We are a research group that flies its own radio relays and cameras, and we need to keep them over one region for weeks. Satellites pass too quickly, and balloons drift. We want a solar-powered, unmanned fixed-wing aircraft that works near 20 km, above weather and air traffic, and stays above that traffic at night.

We launch from our own catapult, which pulls with a single finger on the centre line, and land on mown grass. Two people must be able to make the main supply dead in full sunlight before they touch anything. Between sites the aircraft travels on our trailer.

Six aircraft a year will be built by a small machine and model shop. It cannot wind or cure structural tube, saws stock only up to 4.5 m, and can pay for moulds only where nothing else will do.

| Item | Target or limit |
|---|---|
| Payload | 32 kg, drawing 100 W all night |
| Payload interface | M5 threads on a 100 mm grid; 120 V, 28 V and CAN |
| Empty mass | 160 kg |
| Span, length | 50 m, 15.5 m, within 1% |
| Longest piece on the trailer | 18 m |
| Propulsion | 5 kW from a 120 V supply |
| Cruise at 20 km | at least 25 m/s |
| Lowest height in a 13 h night | 15 km |
| Manoeuvre load | 2.5 g, with a factor of 1.5 |
| Coldest air | -75 °C |
| Catapult | 1 g at most; finger 25 mm wide, 15 mm high |
| Materials and bought parts | about 250,000 dollars an aircraft |

**Design reasoning**

**The night sets the mass**

I start with the dark hours. I assume 232 kg in flight and a lift-to-drag ratio of 35, so drag is 2,276 N / 35 = 65 N. With 70% from battery to thrust, level flight takes about 1.47 kW at 15 km, and systems and payload take 0.35 kW. Staying at 20 km for 11 h would need about 28 kWh. At 2.95 kWh and 8.5 kg a pack, that is 81 kg of batteries. I store height instead: climb to 22 km by day, glide down after sunset, then fly level. Six packs hold 17.7 kWh and weigh 51 kg.

The packs could sit in the body, where they are easy to reach. I hang three inside each wing, 12.5 to 15.6 m out, where their weight pulls against the lift. At 3.75 g they take 25.5 kg x 9.81 x 14 m x 3.75 = 13 kNm off the spar's root, which leaves 18 kNm.

About 3,000 cells of 5 W cover wing, tailplane and fin, 14.9 kW by rating. They form 22 strings, each with its own tracker board on an aluminium hatch under the wing, which cools it.

**A wing that comes apart**

A half wing in one piece is 25 m long, too long for the trailer. I joint it at the body and again 16.4 m out. A joint at 9.5 m would give shorter pieces but would carry 6.5 kNm; at 16.4 m it carries about 3.

The inner panel keeps a constant 1.8 m chord. A full taper would be lighter, but it needs a different shape for every rib and formed skins throughout. At six aircraft a year the cost aim decides: one laser-cut foam rib serves 62 places, and the skins are fabric cut flat from the roll, 0.08 mm above and 0.06 mm below, stretched over ribs 506 mm apart. Only tips, tailplane and fin get formed skins, 0.25 mm thick. The tips rise a further 15 degrees, so the long inner panels need only 2 degrees of dihedral.

The spar is a bought 200 mm carbon and honeycomb tube, in three lengths joined by sleeves, with a 2.5 mm wall and extra plies along top, bottom and both sides. I estimate 475 MPa in those plies in flight, and 520 in the side plies in a landing slide, against 600 allowed. The same plies on a 150 mm tube would see at least 475 x 200 / 150 = 633 MPa. With the packs in the body, the 200 mm tube would see 475 x 31 / 18 = 820 MPa.

One straight carbon joiner, 160 mm across, passes through the body into two phenolic rings in each root. Their bores are slanted for the dihedral, so the joiner needs no bend. The rings stand 440 mm apart and take 18 kNm / 0.44 m = 41 kN each. A drag pin at the rear stops the panel turning on the joiner. The tips plug in on mitred, welded 6061 tubes. Titanium cross pins hold each joint, and keyed plugs part the harness there.

**One large propeller, and tails that turn whole**

Two 2.5 m propellers on the wing would clear the ground more easily, but have half the disc area of one 5 m propeller. I take the single one, on the nose. At 600 rpm, 5 kW is 5,000 / 62.8 = 80 Nm, which a frameless motor gives directly (80 Nm rated, 120 peak), so there is no gearbox to lubricate in the cold. Shaft and bearing carrier are stainless 420, so they shrink with the bearings. A 450 N wave spring preloads the pair.

Hinged elevators and rudders would cut through the rows of cells, so tailplane and fin turn whole. Each servo works an 80 mm horn from a 40 mm arm, which doubles its torque.

- Elevator: the pivot lies 80 mm under the spar, so the centre of lift moves from 14 mm behind it at neutral to 41 mm at 20 degrees, and 930 N x 0.041 m = 38 Nm. The tailplane's own weight, an estimated 15 Nm, then pulls the other way. The linkage gives 48.
- Rudder: the post stands 210 mm behind the fin's leading edge, and about 230 N acts some 18 mm behind the post, 4 Nm against 17. With the post at 250 mm the force would act some 20 mm ahead of it, and the fin would not trail by itself if its servo let go. The 18 mm comes from the fin's outline alone; that distance and flutter still need checking.
- Ailerons: even a hinge coefficient of 1 gives 58 Pa x 0.63 m² x 0.2 m = 7 Nm, against 17.

The tailplane also sizes the boom: 930 N x 6.9 m = 6.4 kNm at its sleeve. The boom is a bought carbon tube, 130 mm across.

**Metal beside carbon at -75 °C**

Two 15 mm aluminium frames hold nose tube and boom, 640 mm apart. The plates that carry the wing joiner bolt to both. From 20 °C down to -75 °C such a plate shortens 640 x 23e-6 x 95 = 1.4 mm, while the carbon hardly moves. So I fix each plate by dowels to the front frame only, and let it slide on a bush at the rear. Bare aluminium would corrode against the carbon, so every aluminium part that touches it is anodised after its last cut or weld, before it is glued.

**Making it**

The shop buys its carbon tubes wound to size, with their holes. Ribs and formers are laser-cut foam; ribs and hatch frames that take screws or joints are plywood. Rear spars and edge strips are sawn at 4,050 mm, within the 4.5 m limit. Brackets, servo trays and the tail fitting are printed in PA12, which needs no tools. Moulds go to the formed skins, the blades, the body's shells and covers, the joint bands and the tailplane's belly. The last two hardly change in section, so cutting them from foam block has to be tried before moulds are paid for.

**Wires**

Each wing has one trunk of 2 x 6 mm² for its 11 trackers, behind a 63 A fuse. Cables run through holes in the ribs beside the spar, along the nose tube and inside the boom. A master plug on each flank switches off that wing's packs and is meant to part its arrays from their trackers. Two flight computers each have their own data bus, with a line to every servo.

**Order of work**

Ribs are threaded on the spar, the harness is laid, and then the skins go on. The body grows round the nose tube and frames. Motor, tail, wings, covers and propeller follow. Packs and trackers come out downwards. The foam bands over the tip joints are still glued in the model; they have to be taped instead, so that they lift off for the pins.

**Against the brief**

- Payload, 32 kg and 100 W: included in the sums for spars, tubes and night; the tray is still to be load tested.
- Payload interface: met, with twelve M5 nuts on a 100 mm grid and a socket for 120 V, 28 V and CAN.
- Empty mass: missed. The aircraft weighs about 184 kg before its harness and board components, and 200 kg with them. The night's extra packs make it 217 kg; I know no cheap cure, so can you accept that?
- Span and length: met, 50.0 m and 15.58 m, within 1% of 50 and 15.5.
- Longest piece: met, 16.3 m of 18, once the bands are taped.
- Propulsion: 5 kW at 120 V by rating, with no rated torque to spare at 600 rpm. The motor's cooling in thin air has to be worked out, then tested.
- Cruise: pitched for 29 m/s at 20 km; to be tested.
- Night: missed. At 15 km, 13 h takes 9.8 h x 1.47 + 13 x 0.35 = 19 kWh. It can hold 13 km for 13 h, or 15 km for 11 h. Another pair of packs would add 17 kg to an aircraft that is already too heavy. It must go in all the same: at 249 kg, 9.9 h x 1.63 + 13 x 0.35 = 21 kWh of 23.6, with spar, joints and centre plates to be worked out again. The lift-to-drag ratio of 35 behind this must be measured in flight.
- Weeks over one region: not shown. A day yields an estimated 95 kWh and takes about 55, but your region's season and winds have to be worked in.
- 2.5 g with 1.5: to be tested. The sums pass at 232 kg. The tip joiner's welded collar has a 5.5 mm wall and sees 3,200 Nm / 36.6 cm³ = 87 MPa of 110 with full aileron; at 249 kg it would see about 87 x 249 / 232 = 93. A 4.5 mm wall would see 104 and 111, the second over the limit.
- Cold: fits are worked for -75 °C; to be tested.
- Catapult: the finger fits a 30 mm slot and a 20 mm throat. The launch at 1 g is to be tested.
- Landing on grass: missed, as a blade can strike the ground. The latch and deeper skids described below have to be worked out before a test.
- Dead in sunlight: not shown for the main supply, as the relays between arrays and trackers are not drawn. They have to be, before a test. The arrays' own leads stay live, in touch-proof sockets.
- Cost: not costed; prices for tubes, cells, packs and moulds have to be gathered before release. The repeated rib, the inner panels' flat skins and the printed brackets serve it.

Some other weak spots remain. With full rudder the centre plates reach an estimated 270 MPa of 276, too close for an estimate, so their 13 mm struts have to be widened. Even a level blade hangs about 0.18 m below the propeller's axis at its widest part, and the belly skid reaches only 0.225 m below it, so the blades must be parked within about 2 degrees of level for landing, or 1.4 if the nose skid touches, at 0.215 m. There is no brake. A blade that strikes can throw pieces at people, so the shaft needs a latch that holds the blades level, and the skids more depth, to be worked out for roll and grass. The launch hook must come down with them, or the catapult's finger will not reach it. On the ground the wings sag about 1 m on to their skids. Two plugs go into each tracker board. Crossed, they could leave the bus live, so the array's plug has a different key and does not enter the bus's socket.

The model below does not yet have the latch, the deeper skids with their lower launch hook, the extra packs, the relays, the wider struts or the taped bands. I hold its release for these, and for your answer on the mass.

design.py (build123d, millimetres) builds the pieces and their assembly, and ends with product, the parts list, where each made piece names the folder of its shop programs. Its other words: bodies: what moves as one, the first standing still; joins: how the copies of a body hold; joints: a tree, each at 0 in the pose drawn; loops: pins that close a linkage; cables: drawn only; order: each copy with the way it comes from, and how far; show: about six seconds of the product at work; carries: the load of its use; yearly: how many are made in a year; spec: the ratings, loads, sizes and flows of such a product; drives: what moves each axis; tools: tool points with their payload; balances: it walks, flies, swims or balances; tolerances: datums, sizes and fits that matter, by piece. Part 1 of 5:

FILE: design.py
"""Solar stratospheric drone of 50 m span, in flight. x runs along the right wing, y forward, z up."""

import math
from functools import cache

from build123d import *


# Inner wing. Its pieces have their origin on the chord plane, under the spar's axis.
CHORD = 1800
SPAR_BACK = 560
SPAR_UP = 76
SPAR_Z = 315  # all heights are taken from the thrust line
INCIDENCE = 4
DIHEDRAL = 2
PANEL_START = 130
PANEL = 16200
BAND = 70  # half the width of the white band at a tip joint
KINK_X = PANEL_START + PANEL + BAND
UPPER_ARCS = ((40, 35), (180, 22), (600, 20), (1500, 18), (5000, None))  # radius and turn, from the nose aft
LOWER_ARCS = ((25, 60), (120, 23), (1500, None))
ARC_GAP = 2
LEAD_FLAT = 24  # ahead of the last upper arc, where the modules' leads pass the skin
EDGE = 3  # half the thickness of a trailing edge
LAMINATE = 0.25  # the formed skins of tips and tail, 125 g/m2
UPPER_SKIN = 0.08  # the inner wing's skins are stretched taut over its close ribs: 40 g/m2 under the cells
LOWER_SKIN = 0.06  # film-coated ripstop, 30 g/m2
TAPE = (30, 0.15)  # laps the seams of the formed skins: width, thickness
WALL = 3  # foam shells
BELLY_WALL = 3.5  # the tailplane's, round its tight nose
BAND_PROUD = 1.5  # a joint band stands level with the cells
LAND = 15  # bond land at a moulded trailing edge

# Raised tips
TIP_RISE = 15
TIP_SPAR_DROOP = 0.3
TIP_MITRE = (TIP_RISE - TIP_SPAR_DROOP) / 2
TIP_BAY = 990
TIP_CHORDS = (1800, 1745, 1640, 1490, 1325, 1160, 995, 830, 665, 500)
TIP_X = [BAND + k * TIP_BAY for k in range(len(TIP_CHORDS))]

# Ailerons
AILERON_X = 4120
AILERON_SECTION = 1550
AILERON_CHORD = 200  # hinge to trailing edge
AILERON_NOSE = 27
AILERON_UP = 18
AILERON_WALL = 1.5
AILERON_BAY = 34  # from the hinge to the spar ahead of it
AILERON_SPAR = 4
HINGE_SLOT = 24
AILERON = 2 * AILERON_SECTION + 3 * HINGE_SLOT
AFT_SHARE = 1 - SPAR_BACK / CHORD
AILERON_SWEEP = math.degrees(math.atan((TIP_CHORDS[-2] - TIP_CHORDS[-1]) * AFT_SHARE / TIP_BAY))
LOWER_SLOPE = 1.8

# Tailplane and fin. Their pieces have their origin on the spar's axis.
TAIL_ARCS = ((23, 47), (110, 22), (400, 12), (2300, 9), (10000, None))  # NACA 0010, at the wing's chord
TAIL_Y = -8480
TAIL_Z = 620
TAIL_HALF = 6350
TAIL_PLAN = (200, 1000, 6500, 2.1)  # leading edge to spar, root chord, half axis and fullness of the curved trailing edge
# The tailplane pivots under its spar, at 23% of the mean chord and 14 ahead of its centre of lift
FIN_Y = -10090
FIN_Z = 285
FIN_HEIGHT = 3100
FIN_PLAN = (210, 1000, 3450, 3)  # the post stands 18 ahead of the centre of lift, so that the fin trails if its servo lets go

# Solar cells: 156 mm pseudo-square, back contact
CELL_PITCH = 162
CELL = 156
CELL_CORNER = 13
CELL_THICK = 1.2  # a 0.13 wafer under clear film on a bed of foam tape; laid on the skin, not sunk into it
CELL_GRAMS = 10  # wafer 7.3, film 0.9, tape 1.3, links 0.5
CELL_WATTS = 5  # 21% at 1000 W/m2
STRING = 146  # most cells in series
CROWN_STEP = 0.25
CELL_BED = 0.03  # its tape is pressed so far onto the skin
MODULES = 7
MODULE_COLUMNS = 14
MODULE_ROWS = 10
MODULE_X = 450
MODULE_NOSE = 115  # along the skin, from the leading edge to the first row
TAIL_COLUMNS = (36, 36, 32, 25, 13)  # cells in each row, from the front
FIN_COLUMNS = (17, 17, 17, 14, 8)
TAIL_CELL_NOSE = 60
TIP_CELL_X = BAND + 4  # clear of the load rib
TAIL_CELL_X = 6
FIN_CELL_X = 60

# Body: y, half width, bottom, widest line
BOOM_Z = 180
BODY = (
    (-6400, 69, 111, 180, 249), (-5500, 80, 98, 180, 262), (-4500, 94, 82, 180, 278), (-3400, 118, 54, 178, 306),
    (-2600, 142, 10, 162, 336), (-2000, 170, -70, 132, 380), (-1450, 200, -150, 120, 450), (-900, 200, -150, 120, 512),
    (-450, 200, -150, 120, 530), (50, 200, -150, 120, 465), (500, 168, -142, 90, 365), (1000, 138, -128, 50, 235),
    (1600, 122, -122, 18, 158), (2200, 130, -128, 16, 166), (2900, 152, -150, 22, 206), (3500, 172, -178, 18, 228),
    (3950, 180, -194, 6, 220), (4250, 172, -182, 0, 190), (4515, 142, -142, 0, 142),
)
BODY_Y = (BODY[0][0], BODY[-1][0])
FAIRING_Y = (-2060, 430)
# The body flares into each wing root all round the section, and its hump broadens between the wings.
BLEND_Y = (-2000, 385)
BLEND_RIM = 440  # from the middle: it lies on the wing, just short of the cells
BLEND_LAND = 10  # the least that lies flat there
BLEND_GAP = 1
BLEND_STEPS = 60
HUMP = ((FAIRING_Y[0], 1), (BLEND_Y[0], 1), (-1450, 1.45), (-500, 1.9), (BLEND_Y[1], 1), (FAIRING_Y[1], 1))  # y, times the body's width
# Where the flare leaves the body, from nose (0) to trailing edge (1): how far ahead of its rim, and how far toward the crest or the widest line
BLEND_FOOT = {
    1: ((0, BLEND_Y[1], 0), (0.15, 250, 0.4), (0.4, 70, 0.68), (0.75, 0, 0.68), (0.9, -60, 0.5), (1, BLEND_Y[0] + CHORD, 0)),
    -1: ((0, BLEND_Y[1], 0), (0.15, 200, 0.4), (0.35, 0, 0.68), (0.875, 0, 0.68), (1, BLEND_Y[0] + CHORD, 0)),  # under the wing
}
COWL_Y = (4140, BODY_Y[1])
HATCH_Y = (2720, 3960)
HATCH_Z = 115
SEAM = 0.5
SHELL_Y = (BODY_Y[0], COWL_Y[0] - SEAM)
VENT = (4050, 30, 130, 90)  # y, z, length, height
ARMING = (3340, 20, 40)  # y, z, diameter
MASTER = (-1100, 120)  # y, z
BEDDED = 0.6  # a socket's flange is pressed so far into the curved flank
OUTLET = (3450, -100, 140, 40)  # for the inverter's air: y, z, length, height
WINDOW = (-80, -80, 220, 76)  # the payload's, in each flank of the belly
PANE = (1.5, 10, -33, -66)  # thickness, overlap, from and to round the body
BEACON_Y = -430

# Propeller, pitched for 5 kW at 600 rpm and 29 m/s at 20 km. Blade rows: radius, chord, thickness, pitch angle
PROP_Y = 4560
PROP_POSE = 40
BLADE = (
    (150, 56, 48, 51), (330, 130, 41, 49), (520, 220, 36, 45), (750, 285, 32, 38), (1000, 310, 29, 31), (1250, 305, 26, 25),
    (1500, 280, 23, 20), (1750, 236, 20, 16), (2000, 186, 17, 13), (2250, 132, 14, 11), (2400, 92, 10, 10), (2500, 48, 6, 9),
)
BLADE_PULL = 29  # the pitch angle of the mould's mean plane
BLADE_SPAR = (30, 1.6, 20, 330)  # diameter, wall, from, to
BLADE_TAPER = (6, 2350)  # the spar runs on as a cone: its last diameter and radius
PITCH_PIN = (6, 50, 38)  # diameter, length, radius

# Inside the wing
# The spar is high-modulus carbon on a light aluminium honeycomb, and is allowed 600 MPa.
# Flight: 2.5 g x 1.5 at 232 kg gives 18, 11.5 and 6.5 kNm at the three tubes' roots, and up to 475 MPa in the caps.
# Fore and aft: a skid slide at mu 0.5, taken suddenly, is 1 g, and the catapult is set to no more. 1 g x 1.5 gives 12.2, 8.1 and 4 kNm:
#   up to 475 MPa in the side caps, and 520 with the weight on the skids. The straight joiner balances one wing against the other.
# On the ground the wing sags 1 m at 1 g, which brings its skids down; a 2.5 g landing then gives 9 kNm at the root.
SPAR_D = 200
SPAR_WALL = 2.5
SPAR_FACES = (0.3, 0.25, 0.2, 0.2)  # the carbon all round in that wall, at each end of a tube; the rest is core
SPAR_CAPS = (100, (1.5, 0.9, 0.4, 0.1))  # plies along the top and the bottom: width, and thickness likewise
SPAR_SIDE_CAPS = (60, (1.2, 0.7, 0.2, 0))  # the same along the front and the back
SPAR_SHEAR = (0.6, 500)  # plies at 45 degrees round the root: thickness, length. The joiner's rings put 41 kN through them: 150 MPa of 240
SPAR_SEATS = 70  # the length of solid laminate under the rings and the pin at each joint
SPAR_BORE = SPAR_D - 2 * SPAR_WALL
SLEEVE = (0.8, 200)  # wall, length
BOND = 0.1  # glue line
RIB = 3
LOAD_RIB = 3
RIB_BAYS = 32
RIB_CAP = 9
TRUSS_BAR = 6
TRUSS_CORNER = 4
RIB_X = [PANEL_START + LOAD_RIB / 2 + (PANEL - LOAD_RIB) * k / RIB_BAYS for k in range(RIB_BAYS + 1)]
BAY = RIB_X[1] - RIB_X[0]
BAY_X = [x + BAY / 2 for x in RIB_X[:-1]]
PANEL_MID = PANEL_START + PANEL / 2
SPAR_X = (88, (RIB_X[8] + RIB_X[9]) / 2, (RIB_X[18] + RIB_X[19]) / 2, KINK_X - 25)
STRIPS = 4  # lengths of rear spar and edge strip in a panel
NOSE_STRIP = 3
TAIL_STRIP = (6, 16)  # width at the top and the bottom of its scarf
REAR_SPAR = (-885, 32, 24, 6, 0.5)  # y, z, height, flange, wall
SPLICE = (150, 22, 1)  # in the rear spar: length, height, thickness
CABLE_WAY = (128, 135, 44)  # y ahead of and behind the spar, z, diameter
JOINT_PLUG = (20, 36)  # inside and outside its rib
ROOT_PLUG = (-240, 78)  # y, z of the root's rear plug, which is drawn out through a window in the box's side
LEAD_HOLE = 10
MODULE_HOLE = 16
PROBE = (PANEL_MID - 25, -100)  # its foot lies under a rib
JOINER = (160, 2, 555)  # diameter, wall, half length; 460 MPa at 18 kNm
JOINER_TAPER = (120, 1.4)  # from here its wall thins to this at the end: 120 MPa of shear
JOINER_RING_X = (95, 535)
JOINER_RING = 12
DRAG_PIN = (16, 44, -865, 32)  # diameter, length, y, z
DRAG_SOCKET = (96, 50, 32, 5)  # length and width of its foot, height, the foot's thickness
DRAG_SCREW = (40, 15)
FLOAT = 3  # each way in a slot: at -75 C the box's sides shorten 1.5 against the carbon tubes and the root rib
GROMMET = 24  # the hole for one
TUBE_GROOVE = 2.5
# The tip's joint carries 3 kNm at 2.5 g x 1.5, and 3.2 with full aileron at two thirds of that: 87 MPa in the collar, which the weld softens
# to a yield of 110, and 125 to 180 in the land, which keeps its 240.
TIP_JOINER = (100, 5.5, 300, 40)  # diameter, wall, length, and where its land begins
TIP_JOINER_BLEND = 10  # a cone leads from the collar down to the land
TIP_JOINER_TAPER = (40, 180, 1.2)  # past the collar the bore opens as the moment falls: from, to, last wall
TIP_JOINER_RIM = (92, 13, 5)  # left standing in the bore's mouth, under the inner socket ring: diameter, length, the ramp behind it
PIN_X = 113
TIP_PIN_X = 54
PIN_D = 12
PIN_THREAD = 15
RING = 5
SOCKET_RING = 6
# Tapered spars of high-modulus carbon, as rows: x, diameter, wall.
# With full aileron the tip's has 415 MPa at its root and 345 at mid-span. The joiner and the ribs keep it round.
TIP_TUBE = ((TIP_JOINER[3], 100, 1), (TIP_JOINER[2], 100, 1), (TIP_X[-1] - 1, 24, 0.3))
# Full elevator at 1.25 x cruise x 1.5 is 930 N, 1.3 kNm a side: 315 MPa at most. Without that factor the tips bend 0.7 m.
TAIL_CENTRE = (80, 1.2, -280, 280)  # diameter, wall, from, to
TAIL_KEY = (10, 2.5)  # cured on under the centre tube, for the lugs and the horn: width, height
TAIL_SOCKET = TAIL_CENTRE[0] - 2 * (TAIL_CENTRE[1] + BOND)
TAIL_TUBE = ((80, TAIL_SOCKET, 0.8), (TAIL_CENTRE[3], TAIL_SOCKET, 0.8), (6200, 14, 0.3))
FIN_TUBES = ((60, 0.6, -24, 1900), (30, 0.5, 1620, 2950))
STEP_RING = 10  # from the end of a tube
SOCKET_RING_X = (65, 292)  # from the kink
TIP_RIB_X = (BAND + LOAD_RIB / 2, *TIP_X[1:-1], TIP_X[-1] - TIP_BAY / 2, TIP_X[-1] - LAMINATE - RIB / 2)
TAIL_RIB_X = (900, 1800, 2700, 3600, 4500, 5400, 5790, 6180)
TAIL_END_X = TAIL_HALF - LAMINATE - RIB / 2
FIN_RIB_X = (750, 1500, 2250, 2850)
CARBON, CORE = 1.55, 0.05  # g/cm3
TAIL_LEAD = (22, -130)
FIN_LEAD = (140, -90)
WING_SKID = (320, 30, 80, 6)  # length, foot, depth, thickness

# Hatches under the wing. Their y runs along the flat of the lower skin.
PACK = (380, 140, 130)
PACK_Y = 183
PACK_FLANGE = (424, 154, 2)
PACK_SCREW = (202, 58)
PACK_SOCKET = (100, 12)  # from the middle, height
PACK_BAYS = (24, 27, 30)  # far out, where their weight relieves the spar
PACK_FRAME = 3
PACK_BRACKET = (6, 4, 12)  # width, wall, its bosses
RAIL = 6
TRACKER = (150, 90)
TRACKER_Y = -260
MODULE_BAYS = (2, 7, 11, 16, 20, 24, 29)
TRACKER_BAYS = (1, 3, *MODULE_BAYS, 30, 31)  # one for each string: tailplane, fin, the modules, and the tip's two
TRACKER_HATCH = (180, 120, 1)
TRACKER_FRAME = 4
TRACKER_PLUG = 64  # from its middle: the array outboard, the bus inboard, each with a key of its own
STANDOFF = (4.2, 4)  # diameter, length
GAP_PAD = (56, 34, -6, 18)  # length, width, place on the board

# Keel and centre box
# Nose tube and boom are high-modulus carbon (200 GPa): a sandwich with caps along top and bottom, and thin solid laminate at the free end.
# A lay-up's rows are y, the faces all round, and the caps; between them the plies are dropped evenly.
KEEL_WALL = 2.5
KEEL_CAP = 70
KEEL_SEATS = 80  # the length of solid laminate under the two frames
# Motor, avionics and payload at 2.5 g x 1.5 give 5.3 kNm at the front frame: 320 MPa. The motor droops 70 mm at 1 g.
NOSE_TUBE = (120, 0.8, -1420, 4420)
NOSE_LAYUP = ((NOSE_TUBE[2], 0.4, 0.3), (-760, 0.4, 1.6), (700, 0.3, 1.2), (2200, 0.3, 0.7), (4150, 0.3, 0.1))
# Full elevator at 1.25 x cruise x 1.5 gives 6.4 kNm at the sleeve: 355 MPa. Full rudder gives 2 kNm and 310 MPa.
BOOM_TUBE = (130, 0.7, -9840, -750)
BOOM_LAYUP = ((-8200, 0.3, 0.3), (-1580, 0.4, 1.6), (BOOM_TUBE[3], 0.4, 0.3))
NOSE_PLIES, BOOM_PLIES = ([(KEEL_WALL, rows[0][0], rows[-1][0])] for rows in (NOSE_LAYUP, BOOM_LAYUP))
BOOM_SLEEVE = (BOOM_TUBE[0] + 2 * (BOND + 0.6), 0.6, -1580, -750)
FRAME = 15
FRAME_HALF = 73
FRAME_FLAT = 80  # the height of the flanks on which the box's sides lie
FRAME_RING = 7  # round the nose tube
FRAME_FOOT = (20, 16)  # under the nose tube: its radius, the diameter of its hole
FRAME_Y = (-760, -1400)
FRAME_WAY = (88, 36, 87)  # a slot between the tubes: length, width, z
WING_BOLT_Z = 125
WING_BOLT_HOLE = 6.6
WING_BOLT_THREAD = 18
DOWEL = (8, 24, 12)  # diameter, length, above and below each front wing bolt
SLIDE_BUSH = (16, 26, 2)  # on each rear wing bolt, in a slot of the box's side: diameter, flange diameter, flange
SLIDE_PLAY = 0.4
BOX_SIDE = 10
BOX_RING = 7  # round the joiner
BOX_STRUT = 13  # two from the dowels to the ring, which carry the rudder's moment into the wing, and the post under the drag pin
BOX_CHORDS = (11, 8)  # top, bottom
BOX_TRUSS = 6  # its diagonals
BOX_NODE_Y = (-960, -1160)  # where they meet the top chord and the bottom chord
BOX_BOSSES = (24, 28)  # across: round the dowels; round the slot and the drag pin
BOX_CORNER = 5
KEEL = 3
KEEL_TOP = -95
KEEL_LUG = (16, 24)  # width, height
KEEL_BOLT_Z = KEEL_TOP - KEEL_LUG[1] / 2
HOOK_Y = (-830, -720)
HOOK_DROP = 34
SKID = (50, 2, -225, 30, 100)  # width, shoe, underside, angle and length of its upturned ends
SKID_Y = (-1450, -150)
SKID_GAP = 170  # between its two blocks, where the catapult's finger reaches up to the hook
SKID_BEND = 4
BEARER_Y = (-1380, -690, -230)
BEARER = 6
NOSE_SKID = (24, 200, -215)  # width, length, underside
TAIL_SKID = (8, 40, 200, -100)  # width, from and to ahead of the fin post, underside
FAN = (25, 160, 80, 25)  # x, z, diameter, length
MOTOR_WAY = (-50, 150, 46)
FORMER = 6
SQUEEZE = 0.3  # a former is cut so much over, and presses into its glue
FORMERS = {  # y: the tube that it sits on, its round holes (x, z, diameter), the angles of its cover screws
    3935: (0, (FAN[:3], MOTOR_WAY), (52, 128)),
    2750: (0, ((0, 105, 50), (0, -102, 50)), (52, 128)),
    1600: (0, ((0, 105, 50),), ()),
    400: (0, ((0, 105, 50), (0, 235, 150)), (66, 114)),
    -2025: (1, ((0, 15, 110), (0, 305, 70)), (30, 90, 150)),
    -3400: (1, (), ()),
    -5000: (1, (), ()),
    COWL_Y[0] + 25: (0, [(116 * math.cos(a), 116 * math.sin(a), 90) for a in map(math.radians, range(30, 360, 60))], (60, 120, 240, 300)),  # open to the cooling air
}
FORMER_Y = list(FORMERS)
LUG = (14, 18)  # square, depth
TRAY = (180, 13, 1, 1.5)  # width, rim, thickness, bend radius
TRAY_Z = 72
TRAY_WINDOWS = (76, 88)  # along the avionics tray: diameter, pitch
SADDLE_SIZE = (140, 11, 55)  # width, length, screws' x
AVIONICS_TRAY = (3350, 1120, (320, -360))  # middle, length, saddles
PAYLOAD_TRAY = (-15, 770, (350, 150, -50, -280))
PAYLOAD_KG = 32
PAYLOAD_GRID = 100  # M5 clinch nuts
CLINCH = 6.4
UNITS = {  # width, length, height, places on the tray
    "inverter": (130, 200, 48, ((0, 445),)),
    "contactor": (60, 70, 60, ((-50, 255),)),
    "converter": (60, 110, 30, ((50, 240), (-50, -285))),
    "radio": (60, 100, 25, ((50, -160), (-50, -160))),
    "transponder": (60, 100, 30, ((50, -285),)),
    "receiver": (60, 60, 20, ((50, -450), (-50, -450))),
    "bus block": (150, 80, 40, ((0, -335),)),
    "payload socket": (60, 46, 30, ((0, -245),)),
    "data hub": (50, 46, 24, ((60, -245), (-60, -245))),
}
INVERTER_FINS = (14, 9, 150, 55)  # count, pitch, length, height
INVERTER_SOCKET = 88  # from its middle: supply aft, motor forward
SOCKET_PITCH = 21  # on the bus block
HEATER = (90, 180, 0.4)
BOX = (130, 230, 45, 2.5, 40)  # width, length, height, wall, place on the tray
BOX_POST = (58, 108)
BOARD = 1.6
BOARD_INSET = 5
BOSS = 8
FLIGHT_BOARD = (100, 80)
FLIGHT_BOARD_Y = 50
FLIGHT_PLUG = (27, 30)
CROSS_PLUG = -33
PILOT = 2.3

# Motor, along its axis from the end of the nose tube
MOTOR_Y = NOSE_TUBE[3]
BULKHEAD = (160, 6, 50, 108)  # flange diameter, flange, spigot, bore
BACK = (6, 14)  # the housing's back wall
STACK = (32, 82)
WINDING = 12
STATOR = (220, 170)
MAGNETS = (168, 150)
HOUSING = (226, 96)  # diameter, front
FINS = (266, 48, 12, 40, 74)  # diameter, count, slot, from, to
MOUNT_R = 71
CARRIER_R = 40
WINDOWS = (80, 50)  # radius, diameter
BEARING = (35, 55, 10)  # 71907
BEARING_Z = (8, 74)
CARRIER = (64, 92, 20, 93, 59)  # pilot, flange, flange's front, front, boss
SHOULDERS = (40, 50.5)  # on the inner and the outer ring
WAVE_SPRING = (4, 6.5, 450)  # fitted and free length, newtons
SHAFT_BORE = (12, 24, -4)  # through, and wide from the front down to this
FLANGE = (106, 94, 102)
SHAFT_NOSE = (30, 112)
THREAD_Z = (-9, 2)  # M35 x 1.5
RESOLVER = (57, 20, -25, -9)
RESOLVER_LEAD_Y = 4250
CUP = (96, 4, 3)  # the resolver's: flange diameter, flange, rim
WEB = 6
ROTOR_SCREW = 18
HUB = (110, 84, 32, 178)  # length, width, bolts' square half, front
HUB_SCREW = (46, 30, 16)  # x, y, depth of thread
HUB_POCKET = (28, 66, 28, 6)  # length, width, depth from the blade's axis, corner
BLADE_Z = PROP_Y - MOTOR_Y
CLAMP_GAP = 1
ROOT = (44, 54, 0.1)  # shank, collar, start
SPINNER_FOOT = 6
SPINNER = (125, 100, 280, 1.5)  # radius, back, tip, wall

# Servos and linkages. Heights are taken from the servo's mounting face.
SERVO = (110, 32, 58, 30, 8)  # length, width, depth, middle from the output, the output's square
ELEVATOR_SERVO = (140, 48, 54, 20, 12)
SERVO_LID = (90, -88, 44)  # half length; from and to along the hinge
SERVO_WINDOW = (73, -71, 27)
LID_SCREWS = [(x, z) for x in (-82, 82) for z in (-80, -6, 36)]
SERVO_FRAME = 8
ARM = 40
HORN = 80
PUSHROD = 200
LEVER = 5
LEVER_Z = 8
EYE = 8
LINK_THREAD = 5
SQUARE_PLAY = 0.04
CENTRES = math.hypot(PUSHROD, HORN - ARM)
LEVER_ANGLE = math.degrees(math.acos((HORN - ARM) / CENTRES))
TORQUE_TUBE = (20, 0.5)
HORN_HUB = (24, 20)  # diameter, length; 1.5 MPa in its glue at the servo's peak
HORN_PIN = 4
TRAY_FLOOR = AILERON_NOSE - WALL
HINGE_X = (-(AILERON - HINGE_SLOT) / 2, 0, (AILERON - HINGE_SLOT) / 2)
BRACKET = 13
BRACKET_BORE = 24
PRESS = 0.08  # a bush in its bore
PIVOT_DROP = 80
PIVOT_Z = TAIL_Z - PIVOT_DROP
PIVOT_D = 12
PIVOT_BUSH = (14, 12, 20, 1)  # outside, length, flange diameter, flange
MAST = (20, 60, 12, 18)  # thickness, half width of its fork, the fork's prongs, and its depth under the pivot
PYLON_FACE = 33
PYLON = (145, 235, 335, 235)  # behind the mast: its straight sides, its length, its height at the mast and at its tail
PYLON_NOSE = (55, 300, 1.5, 22)  # length, height, wall, radius
SERVO_LEAN = 25  # the elevator's servo lies aft of the mast
HORN_X = PYLON_FACE + LEVER_Z
LUG_X = MAST[1] + PIVOT_BUSH[3] + 0.1
LUG_SPAN = 2 * (LUG_X + LEVER)
STRAP = (4, 30, 80, (0, -170))  # wall, width, bolts' x, places
PYLON_WALL = 2
PYLON_LEAD_Y = -150
PYLON_EAR = 10
PYLON_SHELL = 5.5
STRAP_EAR = (12, 10)  # width, height
DECK = 60
POST_BEARING = (25, 42, 9)  # 6905
POST_BEARING_Z = (-58, 55)
POST_HOUSING = 48
POST_SEAT = POST_BEARING[1] + 0.04  # room for retaining compound
POST_FLANGE = (82, 8, 34)  # diameter, thickness, screws' radius
POST_TOP = 200
POST_THREAD = 18
POST_PIN = (6, 150)  # through spigot and spar: diameter, height
FITTING = (-50, 65, 2.5)  # rear end, spigot, wall
# Its spigot is slit into fingers, each screwed to the boom. They give as the nylon shrinks 0.6 a side at -75 C; the fin loads each screw with 900 N.
FINGERS = (4, 2, 50, 12)  # wall, slit, the screws' distance from the boom's end, their bosses
FINGER_SCREWS = range(0, 360, 60)
TAIL_CAP = (140, 30)  # length, radius at the light


# ---------------------------------------------------------------- shapes that several pieces share

ON_FLOOR = (Align.CENTER, Align.CENTER, Align.MIN)


def sin(angle):
    return math.sin(math.radians(angle))


def cos(angle):
    return math.cos(math.radians(angle))


def block(x0, x1, y0, y1, z0, z1):
    return Solid.make_box(x1 - x0, y1 - y0, z1 - z0, Plane((x0, y0, z0)))


def blend(rows, at):
    """The row at a place between the given rows, on a smooth curve that never overshoots them."""
    k = max(0, min(len(rows) - 2, sum(r[0] <= at for r in rows) - 1))
    rate = lambda i, c: (rows[i + 1][c] - rows[i][c]) / (rows[i + 1][0] - rows[i][0])

    def slope(i, c):
        p, q = rate(max(i - 1, 0), c), rate(min(i, len(rows) - 2), c)
        return 2 * p * q / (p + q) if p * q > 0 else 0

    h = rows[k + 1][0] - rows[k][0]
    t = (at - rows[k][0]) / h
    return [(1 + 2 * t) * (1 - t) ** 2 * rows[k][c] + t * (1 - t) ** 2 * h * slope(k, c) + t * t * (3 - 2 * t) * rows[k + 1][c] + t * t * (t - 1) * h * slope(k + 1, c) for c in range(1, len(rows[0]))]


def between(rows, at):
    """The row at a place on the straight line between two of the given rows."""
    k = max(0, min(len(rows) - 2, sum(r[0] <= at for r in rows) - 1))
    (start, *first), (end, *last) = rows[k : k + 2]
    return [p + (q - p) * (at - start) / (end - start) for p, q in zip(first, last)]


def conic(start, corner, end, weight=1):
    """A curve that leaves its ends toward the corner, as poles and weights. The cosine of half the turn makes it a circle's arc."""
    return [start, corner, end], [1, weight, 1]


def conics(edges):
    """Lines and arcs as poles and weights."""
    curves = []
    for edge in edges:
        if edge.geom_type == GeomType.LINE:
            curves.append(([edge @ 0, edge @ 1], [1, 1]))
        else:
            weight = math.cos(edge.length / edge.radius / 2)
            curves.append(conic(edge @ 0, edge.arc_center + (edge @ 0.5 - edge.arc_center) / weight, edge @ 1, weight))
    return curves


def halved(section):
    """The same section with each conic in two halves."""
    halves = []
    for (start, corner, end), (_, weight, _) in section:
        first, last = ((point + corner * weight) / (1 + weight) for point in (start, end))
        middle, weight = (first + last) / 2, math.sqrt((1 + weight) / 2)
        halves += [conic(start, first, middle, weight), conic(middle, last, end, weight)]
    return halves


def planks(sections):
    """The faces that run straight from each section of conics to the next, each as part of a cone."""
    faces = []
    for near, far in zip(sections, sections[1:]):
        for (first, weights), (last, others) in zip(near, far):
            growth = (last[-1] - last[0]).length / (first[-1] - first[0]).length
            faces.append(Face.make_bezier_surface([list(pair) for pair in zip(first, last)], [[a, b / growth] for a, b in zip(weights, others)]))
    return faces


def end_face(section):
    return Face(Wire([Edge.make_bezier(*poles, weights=weights) for poles, weights in section]))


def planked(sections):
    """A ruled loft through closed sections of conics."""
    return Solid(Shell([*planks(sections), end_face(sections[0]), end_face(sections[-1])])).fix()


def outline(edges, *corners):
    """The edges, closed by straight lines through the corners."""
    points = [edges[-1] @ 1, *map(Vector, corners), edges[0] @ 0]
    return [*edges, *(Edge.make_line(a, b) for a, b in zip(points, points[1:]))]


def closed(edges, *corners):
    return Wire(outline(edges, *corners))


@cache
def wing_arcs(side, foil="wing"):
    """Centre, radius and the two headings of each arc of a section's upper (1) or lower (-1) surface. The last one aims at the trailing edge."""
    point, heading, arcs = Vector(0, SPAR_BACK, 0), 90, []
    for radius, turn in TAIL_ARCS if foil == "tail" else UPPER_ARCS if side > 0 else LOWER_ARCS:
        if foil == "wing":
            point += Vector(0, -cos(heading), side * sin(heading)) * (LEAD_FLAT if side > 0 and not turn else ARC_GAP)
        centre = point - outward(heading, side) * radius
        aim = Vector(0, SPAR_BACK - CHORD, side * EDGE) - centre
        end = heading - turn if turn else math.degrees(math.atan2(aim.Y, side * aim.Z) + math.acos(radius / aim.length))
        arcs.append((centre, radius, heading, end))
        point, heading = centre + outward(end, side) * radius, end
    return arcs


def outward(heading, side):
    return Vector(0, sin(heading), side * cos(heading))


@cache
def wing_line(side, depth=0, foil="wing"):
    """The edges of one surface from nose to trailing edge, so far under the outside."""
    point, edges = Vector(0, SPAR_BACK - depth, 0), []
    for centre, radius, start, end in wing_arcs(side, foil):
        a, b, c = (centre + outward(h, side) * (radius - depth) for h in (start, (start + end) / 2, end))
        edges += [Edge.make_line(point, a)] if foil == "wing" else []
        edges.append(Edge.make_three_point_arc(a, b, c))
        point = c
    return [*edges, Edge.make_line(point, Vector(0, SPAR_BACK - CHORD, side * EDGE) - outward(end, side) * depth)]


def wing_height(y, side, depth=0, foil="wing"):
    edge = next(e for e in wing_line(side, depth, foil)[foil == "wing" :] if (e @ 1).Y <= y + 1e-6)
    if edge.geom_type == GeomType.CIRCLE:
        return edge.arc_center.Z + side * math.sqrt(max(edge.radius**2 - (y - edge.arc_center.Y) ** 2, 0))
    a, b = edge @ 0, edge @ 1
    return a.Z + (b.Z - a.Z) * (y - a.Y) / (b.Y - a.Y)


def on_station(station, side, y, z, depth=0):
    """A point of the full-size section on a station (x, nose, chord, section), whose trailing edge keeps its thickness."""
    x, nose, chord, _ = station
    size = chord / CHORD
    aft = (SPAR_BACK - y) * size
    return Vector(x, nose - aft, z * size + side * EDGE * (1 - size) * (aft - depth) / chord)


@cache
def foil_height(station, y, side=1):
    _, nose, chord, foil = station
    y = SPAR_BACK - CHORD * min(max((nose - y) / chord, 0), 1)
    return on_station(station, side, y, wing_height(y, side, 0, foil)).Z


def foil_line(station, side, depth=0):
    """The edges of one surface of a station from nose to trailing edge, so far under the outside."""
    edges = []
    for edge in wing_line(side, depth * CHORD / station[2], station[3]):
        a, b, c = (on_station(station, side, p.Y, p.Z, depth) for p in (edge @ t for t in (0, 0.5, 1)))
        edges.append(Edge.make_line(a, c) if edge.geom_type == GeomType.LINE else Edge.make_three_point_arc(a, b, c))
    return edges


def foil_outline(station, side, wall=0, proud=0):
    """Half a section, closed along the chord, or the room inside a skin of that wall, which reaches past the chord."""
    *edges, last = foil_line(station, side, wall or -proud)
    (x, nose, _), tail = edges[0] @ 0, (last @ 1).Y
    if not wall:
        return outline([*edges, last], (x, tail, 0))
    if wall >= WALL:
        return outline([*edges, last.trim(0, 1 - 3 * LAND / last.length)], (x, tail + LAND, -side * 0.5), (x, nose, -side * 0.5))
    last = last.trim(0, 1 - wall / last.length)
    return outline([*edges, last], (x, (last @ 1).Y, -side * 5), (x, nose, -side * 5))


def stations(start, end, *more):
    """The x of a skin's sections. It runs straight between them, and turns only between two columns of cells"""
    return [start + 3 * CELL_PITCH * k for k in range(1, math.ceil((end - start) / CELL_PITCH / 3))] + list(more)


def tail_plan(plan, places):
    _, root, axis, power = plan
    return [(x, root * math.sqrt(1 - (abs(x) / axis) ** power)) for x in places]


TAIL_STATIONS = [*stations(TAIL_CELL_X, 5200), *(TAIL_CELL_X + k * CELL_PITCH for k in range(32, 38)), 6100, 6200, 6280, TAIL_HALF]
PLANS = {  # rows: x, chord
    "tip": [(x, *blend(list(zip(TIP_X, TIP_CHORDS)), x)) for x in (BAND, *stations(TIP_CELL_X, TIP_X[4]), *TIP_X[5:])],
    "tail": tail_plan(TAIL_PLAN, [*(-x for x in TAIL_STATIONS[::-1]), 0, *TAIL_STATIONS]),
    "fin": tail_plan(FIN_PLAN, [0, *stations(FIN_CELL_X, 1600), *(FIN_CELL_X + k * CELL_PITCH for k in range(11, 19)), FIN_HEIGHT]),
}


def tip_station(x):
    (chord,) = between(PLANS["tip"], x)
    return x, chord * SPAR_BACK / CHORD, chord, "wing"


def tail_station(x):
    return x, TAIL_PLAN[0], *between(PLANS["tail"], x), "tail"


def fin_station(x):
    return x, FIN_PLAN[0], *between(PLANS["fin"], x), "tail"


STATION = {"tip": tip_station, "tail": tail_station, "fin": fin_station}


@cache
def surface(name, side, wall=0):
    """Half of a tip, the tailplane or the fin as one solid, or the room in its skin, which is open at a root."""
    start, *places, end = (x for x, _ in PLANS[name])
    places = [start + (wall if name == "tail" else -wall), *places, end - wall]
    return planked([conics(foil_outline(STATION[name](x), side, wall)) for x in places])


@cache
def solar_cell(crown):
    """One cell under its cover, bowed by crown along y. The links soldered to its back are left off"""
    half, cut = CELL / 2, CELL / 2 - CELL_CORNER
    radius = (half**2 + crown**2) / (2 * crown)
    with BuildPart() as cell:
        with BuildSketch(Plane.XY.offset(-1)):
            Polygon((half, -cut), (half, cut), (cut, half), (-cut, half), (-half, cut), (-half, -cut), (-cut, -half), (cut, -half), align=None)
        extrude(amount=crown + CELL_THICK + 2)
        with BuildSketch(Plane.YZ), Locations((0, crown - radius)):
            Circle(radius + CELL_THICK)
            Circle(radius, mode=Mode.SUBTRACT)
        extrude(amount=CELL, both=True, mode=Mode.INTERSECT)
    return cell.part.solid()


def cell_array(height, x0, edges, columns, hand=1):
    """Rows of cells on the surface z = height(x, y), running outward from x0. edges: the y between the rows; columns: the cells in each row."""
    cells = []
    for fore, aft, count in zip(edges, edges[1:], columns):
        for x in (x0 + (k + 0.5) * CELL_PITCH for k in range(count)):
            spot = lambda dx, share: Vector(hand * (x + dx), y := fore + (aft - fore) * share, height(x + dx, y))
            a, b, c = (spot(0, 0.5 + k * CELL / CELL_PITCH / 2) for k in (-1, 0, 1))
            along = (spot(CELL / 2, 0.5) - spot(-CELL / 2, 0.5)) * hand
            up = along.cross(a - c).normalized()
            crown = max(round((b - (a + c) / 2).dot(up) / CROWN_STEP), 1) * CROWN_STEP
            bed = ((spot(side * CELL / 2, 0.5 + k / 8 * CELL / CELL_PITCH), k / 4) for side in (-1, 0, 1) for k in range(-4, 5))
            lift = max((p - (a + c) / 2).dot(up) - crown * (1 - u * u) for p, u in bed)
            cells.append(Location(Plane((a + c) / 2 + up * (lift - CELL_BED), along, up)) * solar_cell(crown))
    return Compound(cells)


def body_point(y, angle, depth=0, broad=1):
    """A point of the body's section at y: two half ellipses that meet at the widest line."""
    half, low, mid, high = blend(BODY, y)
    return Vector((half * broad - depth) * cos(angle), y, mid + ((high - mid if sin(angle) > 0 else mid - low) - depth) * sin(angle))


def facing(y, slope, depth, broad):
    """The angle at which the section's skin faces so far round from the right."""
    half, low, mid, high = blend(BODY, y)
    angle = math.degrees(math.atan2(((high - mid if sin(slope) > 0 else mid - low) - depth) * sin(slope), (half * broad - depth) * cos(slope)))
    return slope + (angle - slope + 180) % 360 - 180


def body_arc(y, start, end, depth, broad=1):
    """The exact piece of that section between two slopes."""
    start, end = (facing(y, slope, depth, broad) for slope in (start, end))
    centre, weight = Vector(0, y, blend(BODY, y)[2]), cos((end - start) / 2)
    first, middle, last = (body_point(y, angle, depth, broad) for angle in (start, (start + end) / 2, end))
    return conic(first, centre + (middle - centre) / weight, last, weight)


def body_arcs(y, start, end, depth):
    return [body_arc(y, slope, slope + BODY_TURN, depth) for slope in range(start, end, BODY_TURN)]


def blend_section(step, side, depth):
    """One step round the right wing's root, over (1) or under (-1) it: the y, slope and breadth at the flare's foot, and its curves from there to the rim."""
    line, share, clear = Wire(wing_line(side)), min(step / (BLEND_STEPS - 1), 1) ** 2, BLEND_GAP + WALL - depth
    on_wing, aft, parting = line @ share, line % share, step in (0, BLEND_STEPS)
    over_wing = on_wing + (Vector(0, aft.Z * side, -aft.Y * side) if share < 1 else Vector(0, -1, side)) * clear
    span = Vector(1, 0, sin(DIHEDRAL) * (side > 0 and not parting))  # the underside is level, as the wing slides on
    root = Vector(PANEL_START, over_wing.Y, 0 if parting else over_wing.Z)
    root, rim = ((SADDLE * Pos(root + span * run)).position for run in (0, BLEND_RIM + bool(depth) - PANEL_START))

    lead, rise = blend(BLEND_FOOT[side], step / BLEND_STEPS)
    y = on_wing.Y - SPAR_BACK + lead
    _, _, mid, top = blend(BODY, y)
    floor = saddle_height(y) + (0 if parting else on_wing.Z)
    angle = math.degrees(math.asin((floor + rise * ((top if side > 0 else mid) - floor) - mid) / (top - mid - depth * parting)))
    broad = lambda y: blend(HUMP, y)[0] if side > 0 and not parting else 1
    skin = lambda ahead, turn: body_point(y + ahead, angle + turn, depth, broad(y + ahead))
    foot, normal = skin(0, 0), (skin(0.1, 0) - skin(-0.1, 0)).cross(skin(0, 0.1) - skin(0, -0.1))
    corner = root + (rim - root) * ((foot - root).dot(normal) / (rim - root).dot(normal))
    toe = corner + (rim - root).normalized() * min((rim - corner).length - BLEND_LAND, BLEND_RIM if side > 0 or parting else (corner - foot).length)
    flare = halved(halved([conic(foot, corner, toe)]))
    return (y, math.degrees(math.atan2(normal.Z, normal.X)), broad(y)), [*flare, ([toe, rim], [1, 1])]


def blend_faces(side, depth):
    """The body's right half from its crest (1) or its keel (-1) to the flare, and the flare; and the points of its rim."""
    feet, flares = zip(*(blend_section(step, side, depth) for step in range(BLEND_STEPS + 1)))
    faces = planks(flares)
    for pair in zip(feet, feet[1:]):
        slopes = (90, max(slope for _, slope, _ in pair) + 2) if side > 0 else range(-90, 1, BODY_TURN)
        faces += planks([[body_arc(y, *ends, depth, broad) for ends in zip(slopes, (*slopes[1:], foot))] for y, foot, broad in pair])
    return faces, [flare[-1][0][-1] for flare in flares]


def saddle_height(y):
    return SADDLE.position.Z + (y - SADDLE.position.Y) * sin(INCIDENCE) / cos(INCIDENCE)


# The skin runs straight between close sections, within about 1 of the smooth body
BODY_TURN = 30
BODY_STATIONS = sorted({*range(BODY_Y[0], -3400, 150), *range(-3400, 4100, 50), *range(4100, BODY_Y[1], 25), *FORMER_Y, *BLEND_Y, FAIRING_Y[0] - 15})


@cache
def body_solid(ends, hollow=False):
    """The body between two y, or the room in it, which runs out at both ends and at the wings."""
    depth = WALL * hollow
    places = [ends[0] - hollow, *(y for y in BODY_STATIONS if ends[0] < y < ends[1]), ends[1] + hollow]
    runs, half = [places], []
    if ends[0] < BLEND_Y[0] < ends[1]:
        runs = [[y for y in places if y <= BLEND_Y[0]], [y for y in places if y >= BLEND_Y[1]]]
        (upper, over), (lower, under) = (blend_faces(side, depth) for side in (1, -1))
        half = [*upper, *lower, Face(Wire.make_polygon(over + under[-2:0:-1]))]
    half += [face for run in runs for face in planks([body_arcs(y, -90, 90, depth) for y in run])]
    caps = [end_face(body_arcs(y, 0, 360, depth)) for y in (places[0], places[-1])]
    return Solid(Shell([*half, *(face.mirror(Plane.YZ) for face in half), *caps])).fix()


# Frames of the right wing, its tip and its aileron's hinge line
CENTRE = Pos(0, -SPAR_BACK, SPAR_Z) * Rot(INCIDENCE, 0, 0)
SPAR = CENTRE * Rot(0, -DIHEDRAL, 0)
WING = SPAR * Pos(0, 0, -SPAR_UP)
KINK = SPAR * Pos(KINK_X, 0, 0)
BAND_DROP = SPAR_UP * cos(TIP_RISE / 2) - BAND * sin(TIP_RISE / 2)
TIP_SPAR = KINK * Rot(0, TIP_SPAR_DROOP - TIP_RISE, 0)
TIP = KINK * Rot(0, -TIP_RISE, 0) * Pos(0, 0, -SPAR_UP)
HINGE_IN_TIP = Pos(AILERON_X, -tip_station(AILERON_X)[2] * AFT_SHARE, AILERON_UP) * Rot(0, 0, AILERON_SWEEP) * Pos(AILERON / 2, AILERON_CHORD, 0)
HINGE = TIP * HINGE_IN_TIP
TAIL = Pos(0, TAIL_Y, TAIL_Z)
FIN = Pos(0, FIN_Y, FIN_Z) * Rot(0, -90, 0)
SADDLE = CENTRE * Pos(0, 0, PANEL_START * sin(DIHEDRAL) - SPAR_UP)  # the plane through the roots' chords, on which the fairing sits
UNDER_IN_WING = Location(Plane((0, 0, wing_height(0, -1, LOWER_SKIN)), (1, 0, 0), -outward(wing_arcs(-1)[-1][3], -1)))  # inside the flat of the lower skin
UNDER = WING * UNDER_IN_WING


def opposite(place, flip="x"):
    """The place on the left side, for a piece that is the same when its own x (or y) is turned over."""
    plane, over = Plane(place), lambda v: Vector(-v.X, v.Y, v.Z)
    return Location(Plane(over(plane.origin), over(plane.x_dir) * (-1 if flip == "x" else 1), over(plane.z_dir)))


def both(*places, flip="x"):
    return [*places, *(opposite(p, flip) for p in places)]


# ---------------------------------------------------------------- skins


def panel_skin(side, thickness):
    outer, inner = wing_line(side), wing_line(side, thickness)
    return Face(Wire([*outer, *inner, Edge.make_line(outer[0] @ 0, inner[0] @ 0), Edge.make_line(outer[-1] @ 1, inner[-1] @ 1)]))


MODULE_LEAD_Y = (wing_line(1)[-3] @ 0.5).Y


def module_holes():
    """The x of the holes over the modules' trackers; the set is the same on both wings."""
    return sorted(BAY_X[k] - PANEL_MID for k in {*MODULE_BAYS, *(RIB_BAYS - 1 - k for k in MODULE_BAYS)})


def rectangle(length, width, x=0, y=0):
    return oblong(x - length / 2, x + length / 2, y - width / 2, y + width / 2)


def hatch_holes():
    """The openings in the flat of the lower skin: for packs, trackers and the probe's lead."""
    rows = ((PACK_BAYS, PACK_Y, PACK_FLANGE), (TRACKER_BAYS, TRACKER_Y, TRACKER_HATCH))
    hatches = [rectangle(size[0] + 2 * SEAM, size[1] + 2 * SEAM, BAY_X[k] - PANEL_MID, y) for bays, y, size in rows for k in bays]
    return [*hatches, disc(PROBE[0] - PANEL_MID, PROBE[1], LEAD_HOLE)]

def wing_skin(side, thickness, holes):
    with BuildPart() as skin:
        extrude(panel_skin(side, thickness), PANEL / 2, dir=(1, 0, 0), both=True)
        add(holes, mode=Mode.SUBTRACT)
    return skin.part


def make_wing_upper_skin():
    return wing_skin(1, UPPER_SKIN, [port(x, MODULE_LEAD_Y, MODULE_HOLE) for x in module_holes()])


def make_right_wing_lower_skin():
    return wing_skin(-1, LOWER_SKIN, [Solid.extrude(hole, (0, 0, -2)).moved(UNDER_IN_WING * Pos(0, 0, 1)) for hole in hatch_holes()])


def make_left_wing_lower_skin():
    return mirrored(make_right_wing_lower_skin())


def make_wing_cell_module():
    line = Wire(wing_line(1))
    edges = [line.position_at((MODULE_NOSE + k * CELL_PITCH) / line.length).Y for k in range(MODULE_ROWS + 1)]
    return cell_array(lambda x, y: wing_height(y, 1), -MODULE_COLUMNS * CELL_PITCH / 2, edges, [MODULE_COLUMNS] * MODULE_ROWS)


def carved(solid, *tools):
    with BuildPart() as shell:
        add(solid)
        for tool in tools:
            add(tool, mode=Mode.SUBTRACT)
    return shell.part


def port(x, y, d=LEAD_HOLE):
    return Solid.make_cylinder(d / 2, 1200, Plane((x, y, -600)))


def servo_well():
    """The opening for an aileron's servo, about the hinge line: from and to in x, and in y."""
    (half, start, end), lid = SERVO_LID, (servo_seat(ON_HINGE) * Pos(0, TRAY_FLOOR, 0)).position
    return lid.X + start - BOND, lid.X + end + BOND, lid.Y - half - SEAM, lid.Y + half + SEAM


def notches(name, side, wall=0):
    """The aileron's bay and its servo's well. The skin turns in and lines them, so they are larger by its wall inside."""
    plans = [(-AILERON / 2, AILERON / 2, -2 * AILERON_CHORD, AILERON_BAY + AILERON_SPAR), *[servo_well()] * (side < 0)] * (name == "tip")
    return [block(x0 - wall, x1 + wall, y0 - wall, y1 + wall, -200, 200).moved(HINGE_IN_TIP) for x0, x1, y0, y1 in plans]


def lead_holes(name, side):
    """x, y and diameter of the holes for an array's leads."""
    holes = {"tip": [(BAND + CELL_PITCH / 2, -CABLE_WAY[0], MODULE_HOLE)], "fin": [(*FIN_LEAD, LEAD_HOLE)], "tail": [(hand * TAIL_LEAD[0], TAIL_LEAD[1], LEAD_HOLE) for hand in (1, -1)]}
    return holes[name] * (side > 0)


@cache
def skin_room(name, side):
    return carved(surface(name, side, LAMINATE), *notches(name, side, LAMINATE))


def half_shell(name, side, *trims):
    return carved(surface(name, side), *notches(name, side), skin_room(name, side), *(port(*hole) for hole in lead_holes(name, side)), *trims)


def mirrored(piece):
    with BuildPart() as other:
        add(piece)
        mirror(about=Plane.YZ, mode=Mode.REPLACE)
    return other.part


@cache
def make_right_tip_upper_skin():
    return half_shell("tip", 1)


@cache
def make_right_tip_lower_skin():
    return half_shell("tip", -1)


def make_left_tip_upper_skin():
    return mirrored(make_right_tip_upper_skin())


def make_left_tip_lower_skin():
    return mirrored(make_right_tip_lower_skin())


TIP_CELL_EDGES = [SPAR_BACK - MODULE_NOSE - k * CELL_PITCH for k in range(MODULE_ROWS + 1)]


def tip_cell_fits(row, column):
    """Each row runs out as far as it keeps clear of the edges and the aileron."""
    x, nose, chord, _ = tip_station(TIP_CELL_X + column * CELL_PITCH)
    margin = AILERON_CHORD + AILERON_BAY + 2 if AILERON_X - 50 < x < AILERON_X + AILERON + CELL_PITCH else 40
    return x < TIP_X[-1] - 200 and TIP_CELL_EDGES[row] < nose - 0.045 * chord and TIP_CELL_EDGES[row + 1] > nose - chord + margin


TIP_COLUMNS = [next(c for c in range(1, 99) if not tip_cell_fits(row, c)) - 1 for row in range(MODULE_ROWS)]


def tip_cells(hand):
    return cell_array(lambda x, y: foil_height(tip_station(x), y), TIP_CELL_X, TIP_CELL_EDGES, TIP_COLUMNS, hand)


def make_right_tip_cells():
    return tip_cells(1)


def make_left_tip_cells():
    return tip_cells(-1)


def make_tailplane_upper_skin():
    return half_shell("tail", 1)


@cache
def make_right_tailplane_lower_skin():
    return half_shell("tail", -1, block(-TAIL_HALF - 1, LUG_SPAN / 2, -2000, 2000, -300, 300))


def make_left_tailplane_lower_skin():
    return mirrored(make_right_tailplane_lower_skin())


def belly_solid(wall=0):
    """The tailplane's underside between its load ribs, or the room in it."""
    half = LUG_SPAN / 2 + bool(wall)
    return Solid.extrude(Face(Wire(foil_outline(tail_station(0), -1, wall))), (2 * half, 0, 0)).moved(Pos(-half, 0, 0))


def belly_openings():
    """For the leads, the horn and the two lugs."""
    slots = ((HORN_X, LEVER, 84), (LUG_X, 2 * LEVER, 36), (-LUG_X - 2 * LEVER, 2 * LEVER, 36))
    return [port(0, TAIL_LEAD[1], 2 * LEAD_HOLE), *(block(x - SEAM, x + width + SEAM, -aft, 36, -200, 200) for x, width, aft in slots)]


def make_tailplane_belly():
    return carved(belly_solid(), *belly_openings(), belly_solid(BELLY_WALL))


def stepped_cells(station, start, columns, hand):
    edges = [station(0)[1] - TAIL_CELL_NOSE - k * CELL_PITCH for k in range(len(columns) + 1)]
    return cell_array(lambda x, y: foil_height(station(x), y), start, edges, columns, hand)


def make_right_tailplane_cells():
    return stepped_cells(tail_station, TAIL_CELL_X, TAIL_COLUMNS, 1)


def make_left_tailplane_cells():
    return stepped_cells(tail_station, TAIL_CELL_X, TAIL_COLUMNS, -1)


@cache
def make_left_fin_skin():
    return half_shell("fin", 1)


def make_right_fin_skin():
    return mirrored(make_left_fin_skin())


def make_left_fin_cells():
    return stepped_cells(fin_station, FIN_CELL_X, FIN_COLUMNS, 1)


def make_right_fin_cells():
    return stepped_cells(fin_station, FIN_CELL_X, FIN_COLUMNS, -1)


def seam_tape(name, edge, start, end):
    """A strip that laps both skins at their leading (0) or trailing (1) edge, between two x."""
    width, thickness = TAPE
    runs = [width / 2 - EDGE, 0] if edge else [width / 2 * (k / 7) ** 1.5 for k in range(7, 0, -1)]
    sections = []
    for x in (start, *(x for x, _ in PLANS[name] if start < x < end), end):
        curves = {side: Wire(foil_line(STATION[name](x), side)) for side in (1, -1)}

        def spot(side, run, lift):
            share = abs(edge - run / curves[side].length)
            aft = curves[side] % share
            return curves[side] @ share + Vector(0, aft.Z * side - (run == 0), -aft.Y * side) * lift

        def lap(lift):
            nose = [curves[1] @ 0 + Vector(0, lift, 0)] * (not edge)
            return [*(spot(1, run, lift) for run in runs), *nose, *(spot(-1, run, lift) for run in runs[::-1])]

        sections.append(Wire.make_polygon(lap(0) + lap(thickness)[::-1]))
    return Solid.make_loft(sections, ruled=True)


@cache
def make_right_tip_tape():
    root, end = TIP_X[0] + 2, TIP_X[-1] - 2
    return Compound([seam_tape("tip", 0, root, end), seam_tape("tip", 1, root, AILERON_X - 50), seam_tape("tip", 1, AILERON_X + AILERON, end)])


def make_left_tip_tape():
    return Compound([strip.mirror(Plane.YZ) for strip in make_right_tip_tape().solids()])


def make_tailplane_tape():
    return Compound([seam_tape("tail", edge, 2 - TAIL_HALF, TAIL_HALF - 2) for edge in (0, 1)])


def band_solid(side, hollow=False):
    """Half of the band between an inner panel and its tip, with its origin on the parting."""
    ends = [Rot(0, hand * -TIP_RISE / 2, 0) * Pos(hand * (BAND + hollow), 0, -SPAR_UP) for hand in (-1, 1)]
    return Solid.make_loft([Wire(foil_outline((0, SPAR_BACK, CHORD, "wing"), side, WALL * hollow, BAND_PROUD)).moved(Pos(0, 0, BAND_DROP) * end) for end in ends], ruled=True)


def make_upper_joint_band():
    return carved(band_solid(1), band_solid(1, True))


def make_lower_joint_band():
    return carved(band_solid(-1), band_solid(-1, True))


def body_openings():
    with BuildPart() as ports:
        with BuildSketch(Plane.YZ):
            for (y, z, *size), corner in ((VENT, 25), (OUTLET, 15), (WINDOW, 15)):
                with Locations((y, z)):
                    RectangleRounded(*size, corner)
            with Locations(ARMING[:2], MASTER):
                Circle(ARMING[2] / 2)
        extrude(amount=-300)
    with BuildPart() as saddle:
        with BuildSketch(Plane.YZ):
            ends = [(y, saddle_height(y) - SEAM / 2) for y in (FAIRING_Y[0] - SEAM, FAIRING_Y[1] + SEAM)]
            Polygon(*ends, (ends[1][0], 600), (ends[0][0], 600), align=None)
        extrude(amount=2 * BLEND_RIM, both=True)
    hatch = block(-300, 300, HATCH_Y[0] - SEAM, HATCH_Y[1] + SEAM, HATCH_Z - SEAM, 600)
    hook = block(-KEEL / 2 - 2 * SEAM, 10, HOOK_Y[0] - 2, HOOK_Y[1] + 2, -300, 0)
    return [saddle.part, hatch, hook, *ports.solids()]


@cache
def make_left_body_shell():
    return carved(body_solid(SHELL_Y), block(0, 2 * BLEND_RIM, -7000, 5000, -300, 600), *body_openings(), body_solid(SHELL_Y, True))


def make_right_body_shell():
    return mirrored(make_left_body_shell())


def on_body(y, angle):
    """A frame on the body's outside: z out of the skin, x round the section."""
    round_way, along = body_point(y, angle + 0.1) - body_point(y, angle - 0.1), body_point(y + 1, angle) - body_point(y - 1, angle)
    return Location(Plane(body_point(y, angle), round_way, along.cross(round_way)))


def cover_screws(ends=BODY_Y):
    return [on_body(y, angle) for y, (_, _, angles) in FORMERS.items() if ends[0] < y < ends[1] for angle in angles]


def cover(ends, trims):
    holes = [Solid.make_cylinder(2.25, 4 * WALL, Plane.XY.offset(-3 * WALL)).moved(place) for place in cover_screws(ends)]
    return carved(body_solid(ends), *trims, body_solid(ends, True), *holes)


def fairing_openings():
    return [block(-2 * BLEND_RIM, 2 * BLEND_RIM, -2000, 2000, -600, SEAM / 2).moved(SADDLE), port(0, BEACON_Y)]


def hatch_openings():
    return [block(-300, 300, 0, 5000, -300, HATCH_Z)]


def make_centre_fairing():
    return cover(FAIRING_Y, fairing_openings())


def make_nose_hatch():
    return cover(HATCH_Y, hatch_openings())


def make_cowl():
    """With the propeller off it slides forward, and bares the motor and its screws."""
    return cover(COWL_Y, [])


def naca(u):
    """Half the thickness of a four-digit section at a share u of its chord, as a share of its greatest thickness."""
    return 5 * (0.2969 * math.sqrt(u) - 0.126 * u - 0.3516 * u**2 + 0.2843 * u**3 - 0.1036 * u**4)


def blade_point(radius, u, side):
    """A point of the blade's face (-1), back (1) or camber line (0). x is the radius, z the mould's pull, and the leading edge lies toward y."""
    chord, thick, pitch = blend(BLADE, radius)
    root = max(0, 1 - (radius - BLADE[0][0]) / 500) ** 2
    half = thick * ((1 - root) * naca(u) + root * math.sqrt(u * (1 - u))) + u
    along = chord * (0.33 + 0.17 * root - u)
    camber = 0.12 * chord * (1 - root) * (u * (1 - u) - 0.22)
    twist = pitch - BLADE_PULL
    return Vector(radius, along * cos(twist), along * sin(twist) + (camber + side * half) / cos(twist))


BLADE_STEPS = (40, 17)  # along the blade and round it; it runs straight between its sections
BLADE_RADII = [BLADE[0][0] + (BLADE[-1][0] - BLADE[0][0]) * (1 - cos(20 + 140 * k / BLADE_STEPS[0]) / cos(20)) / 2 for k in range(BLADE_STEPS[0] + 1)]


def blade_section(radius):
    """From the trailing edge along the face, round the nose and along the back."""
    steps = BLADE_STEPS[1]
    points = [blade_point(radius, abs(k / steps) ** 2.6, math.copysign(1, k)) for k in range(-steps, steps + 1)]
    return [*(conic(a, b * 2 - (a + c) / 2, c) for a, b, c in zip(points[::2], points[1::2], points[2::2])), *conics([Edge.make_line(points[-1], points[0])])]


@cache
def blade_solid():
    return planked([blade_section(radius) for radius in BLADE_RADII])


def long_cone(*ends):
    """A slender cone along x; each end is an x and a diameter."""
    return planked([conics(Edge.make_circle(d / 2, Plane.YZ.offset(x), angle, angle + 90) for angle in range(0, 360, 90)) for x, d in ends])


def blade_spar_solid(wall=0):
    """The spar's outside, or the room in it; the wall thins to half at the closed tip."""
    (d, _, start, end), (last, tip) = BLADE_SPAR, BLADE_TAPER
    with BuildPart() as spar:
        with BuildSketch(Plane.YZ.offset(start)):
            Circle(d / 2 - wall)
        extrude(amount=end - start)
        add(long_cone((end, d - 2 * wall), (tip - 10 * wall, last - wall)))
    return spar.part


def make_blade():
    return carved(blade_solid(), blade_spar_solid())


# ---------------------------------------------------------------- ribs, spars and joiners


def disc(x, y, d):
    return Face(Wire.make_circle(d / 2, Plane((x, y, 0))))


def flat(edges):
    """Edges that lie across x, laid on the sketch plane with their y along x and their z along y."""
    return [Plane.YZ.to_local_coords(e) for e in edges]


def hull(*circles):
    """The outline round circles (x, y, radius) that are given counterclockwise."""
    tangents = []
    for (x0, y0, r0), (x1, y1, r1) in zip(circles, circles[1:] + circles[:1]):
        way = math.degrees(math.atan2(y1 - y0, x1 - x0) - math.acos((r0 - r1) / math.hypot(x1 - x0, y1 - y0)))
        tangents.append((way, Edge.make_line((x0 + r0 * cos(way), y0 + r0 * sin(way)), (x1 + r1 * cos(way), y1 + r1 * sin(way)))))
    edges = []
    for k, (x, y, r) in enumerate(circles):
        (before, last), (after, line) = tangents[k - 1], tangents[k]
        middle = before + (after - before) % 360 / 2
        edges += [Edge.make_three_point_arc(last @ 1, (x + r * cos(middle), y + r * sin(middle)), line @ 0), line]
    return Face(Wire(edges))


def windows(nodes, bar=TRUSS_BAR, mitred=False):
    """The round-cornered triangles between the bars of a truss that zigzags through the nodes. In a rib each corner is two straight cuts"""
    faces = []
    for corners in zip(nodes, nodes[1:], nodes[2:]):
        a, b, c = map(Vector, corners)
        sides = [(b - c).length, (c - a).length, (a - b).length]
        centre = (a * sides[0] + b * sides[1] + c * sides[2]) / sum(sides)
        turn = (b - a).cross(c - a).Z
        share = 1 - (bar / 2 + TRUSS_CORNER) * sum(sides) / abs(turn)
        if share > 0.15:
            window = hull(*((p.X, p.Y, TRUSS_CORNER) for p in (centre + (q - centre) * share for q in ((a, b, c) if turn > 0 else (a, c, b)))))
            arcs = [edge for edge in window.outer_wire().order_edges() if edge.geom_type == GeomType.CIRCLE]
            faces.append(Face(Wire.make_polygon([arc @ t for arc in arcs for t in (0, 0.5, 1)])) if mitred else window)
    return faces
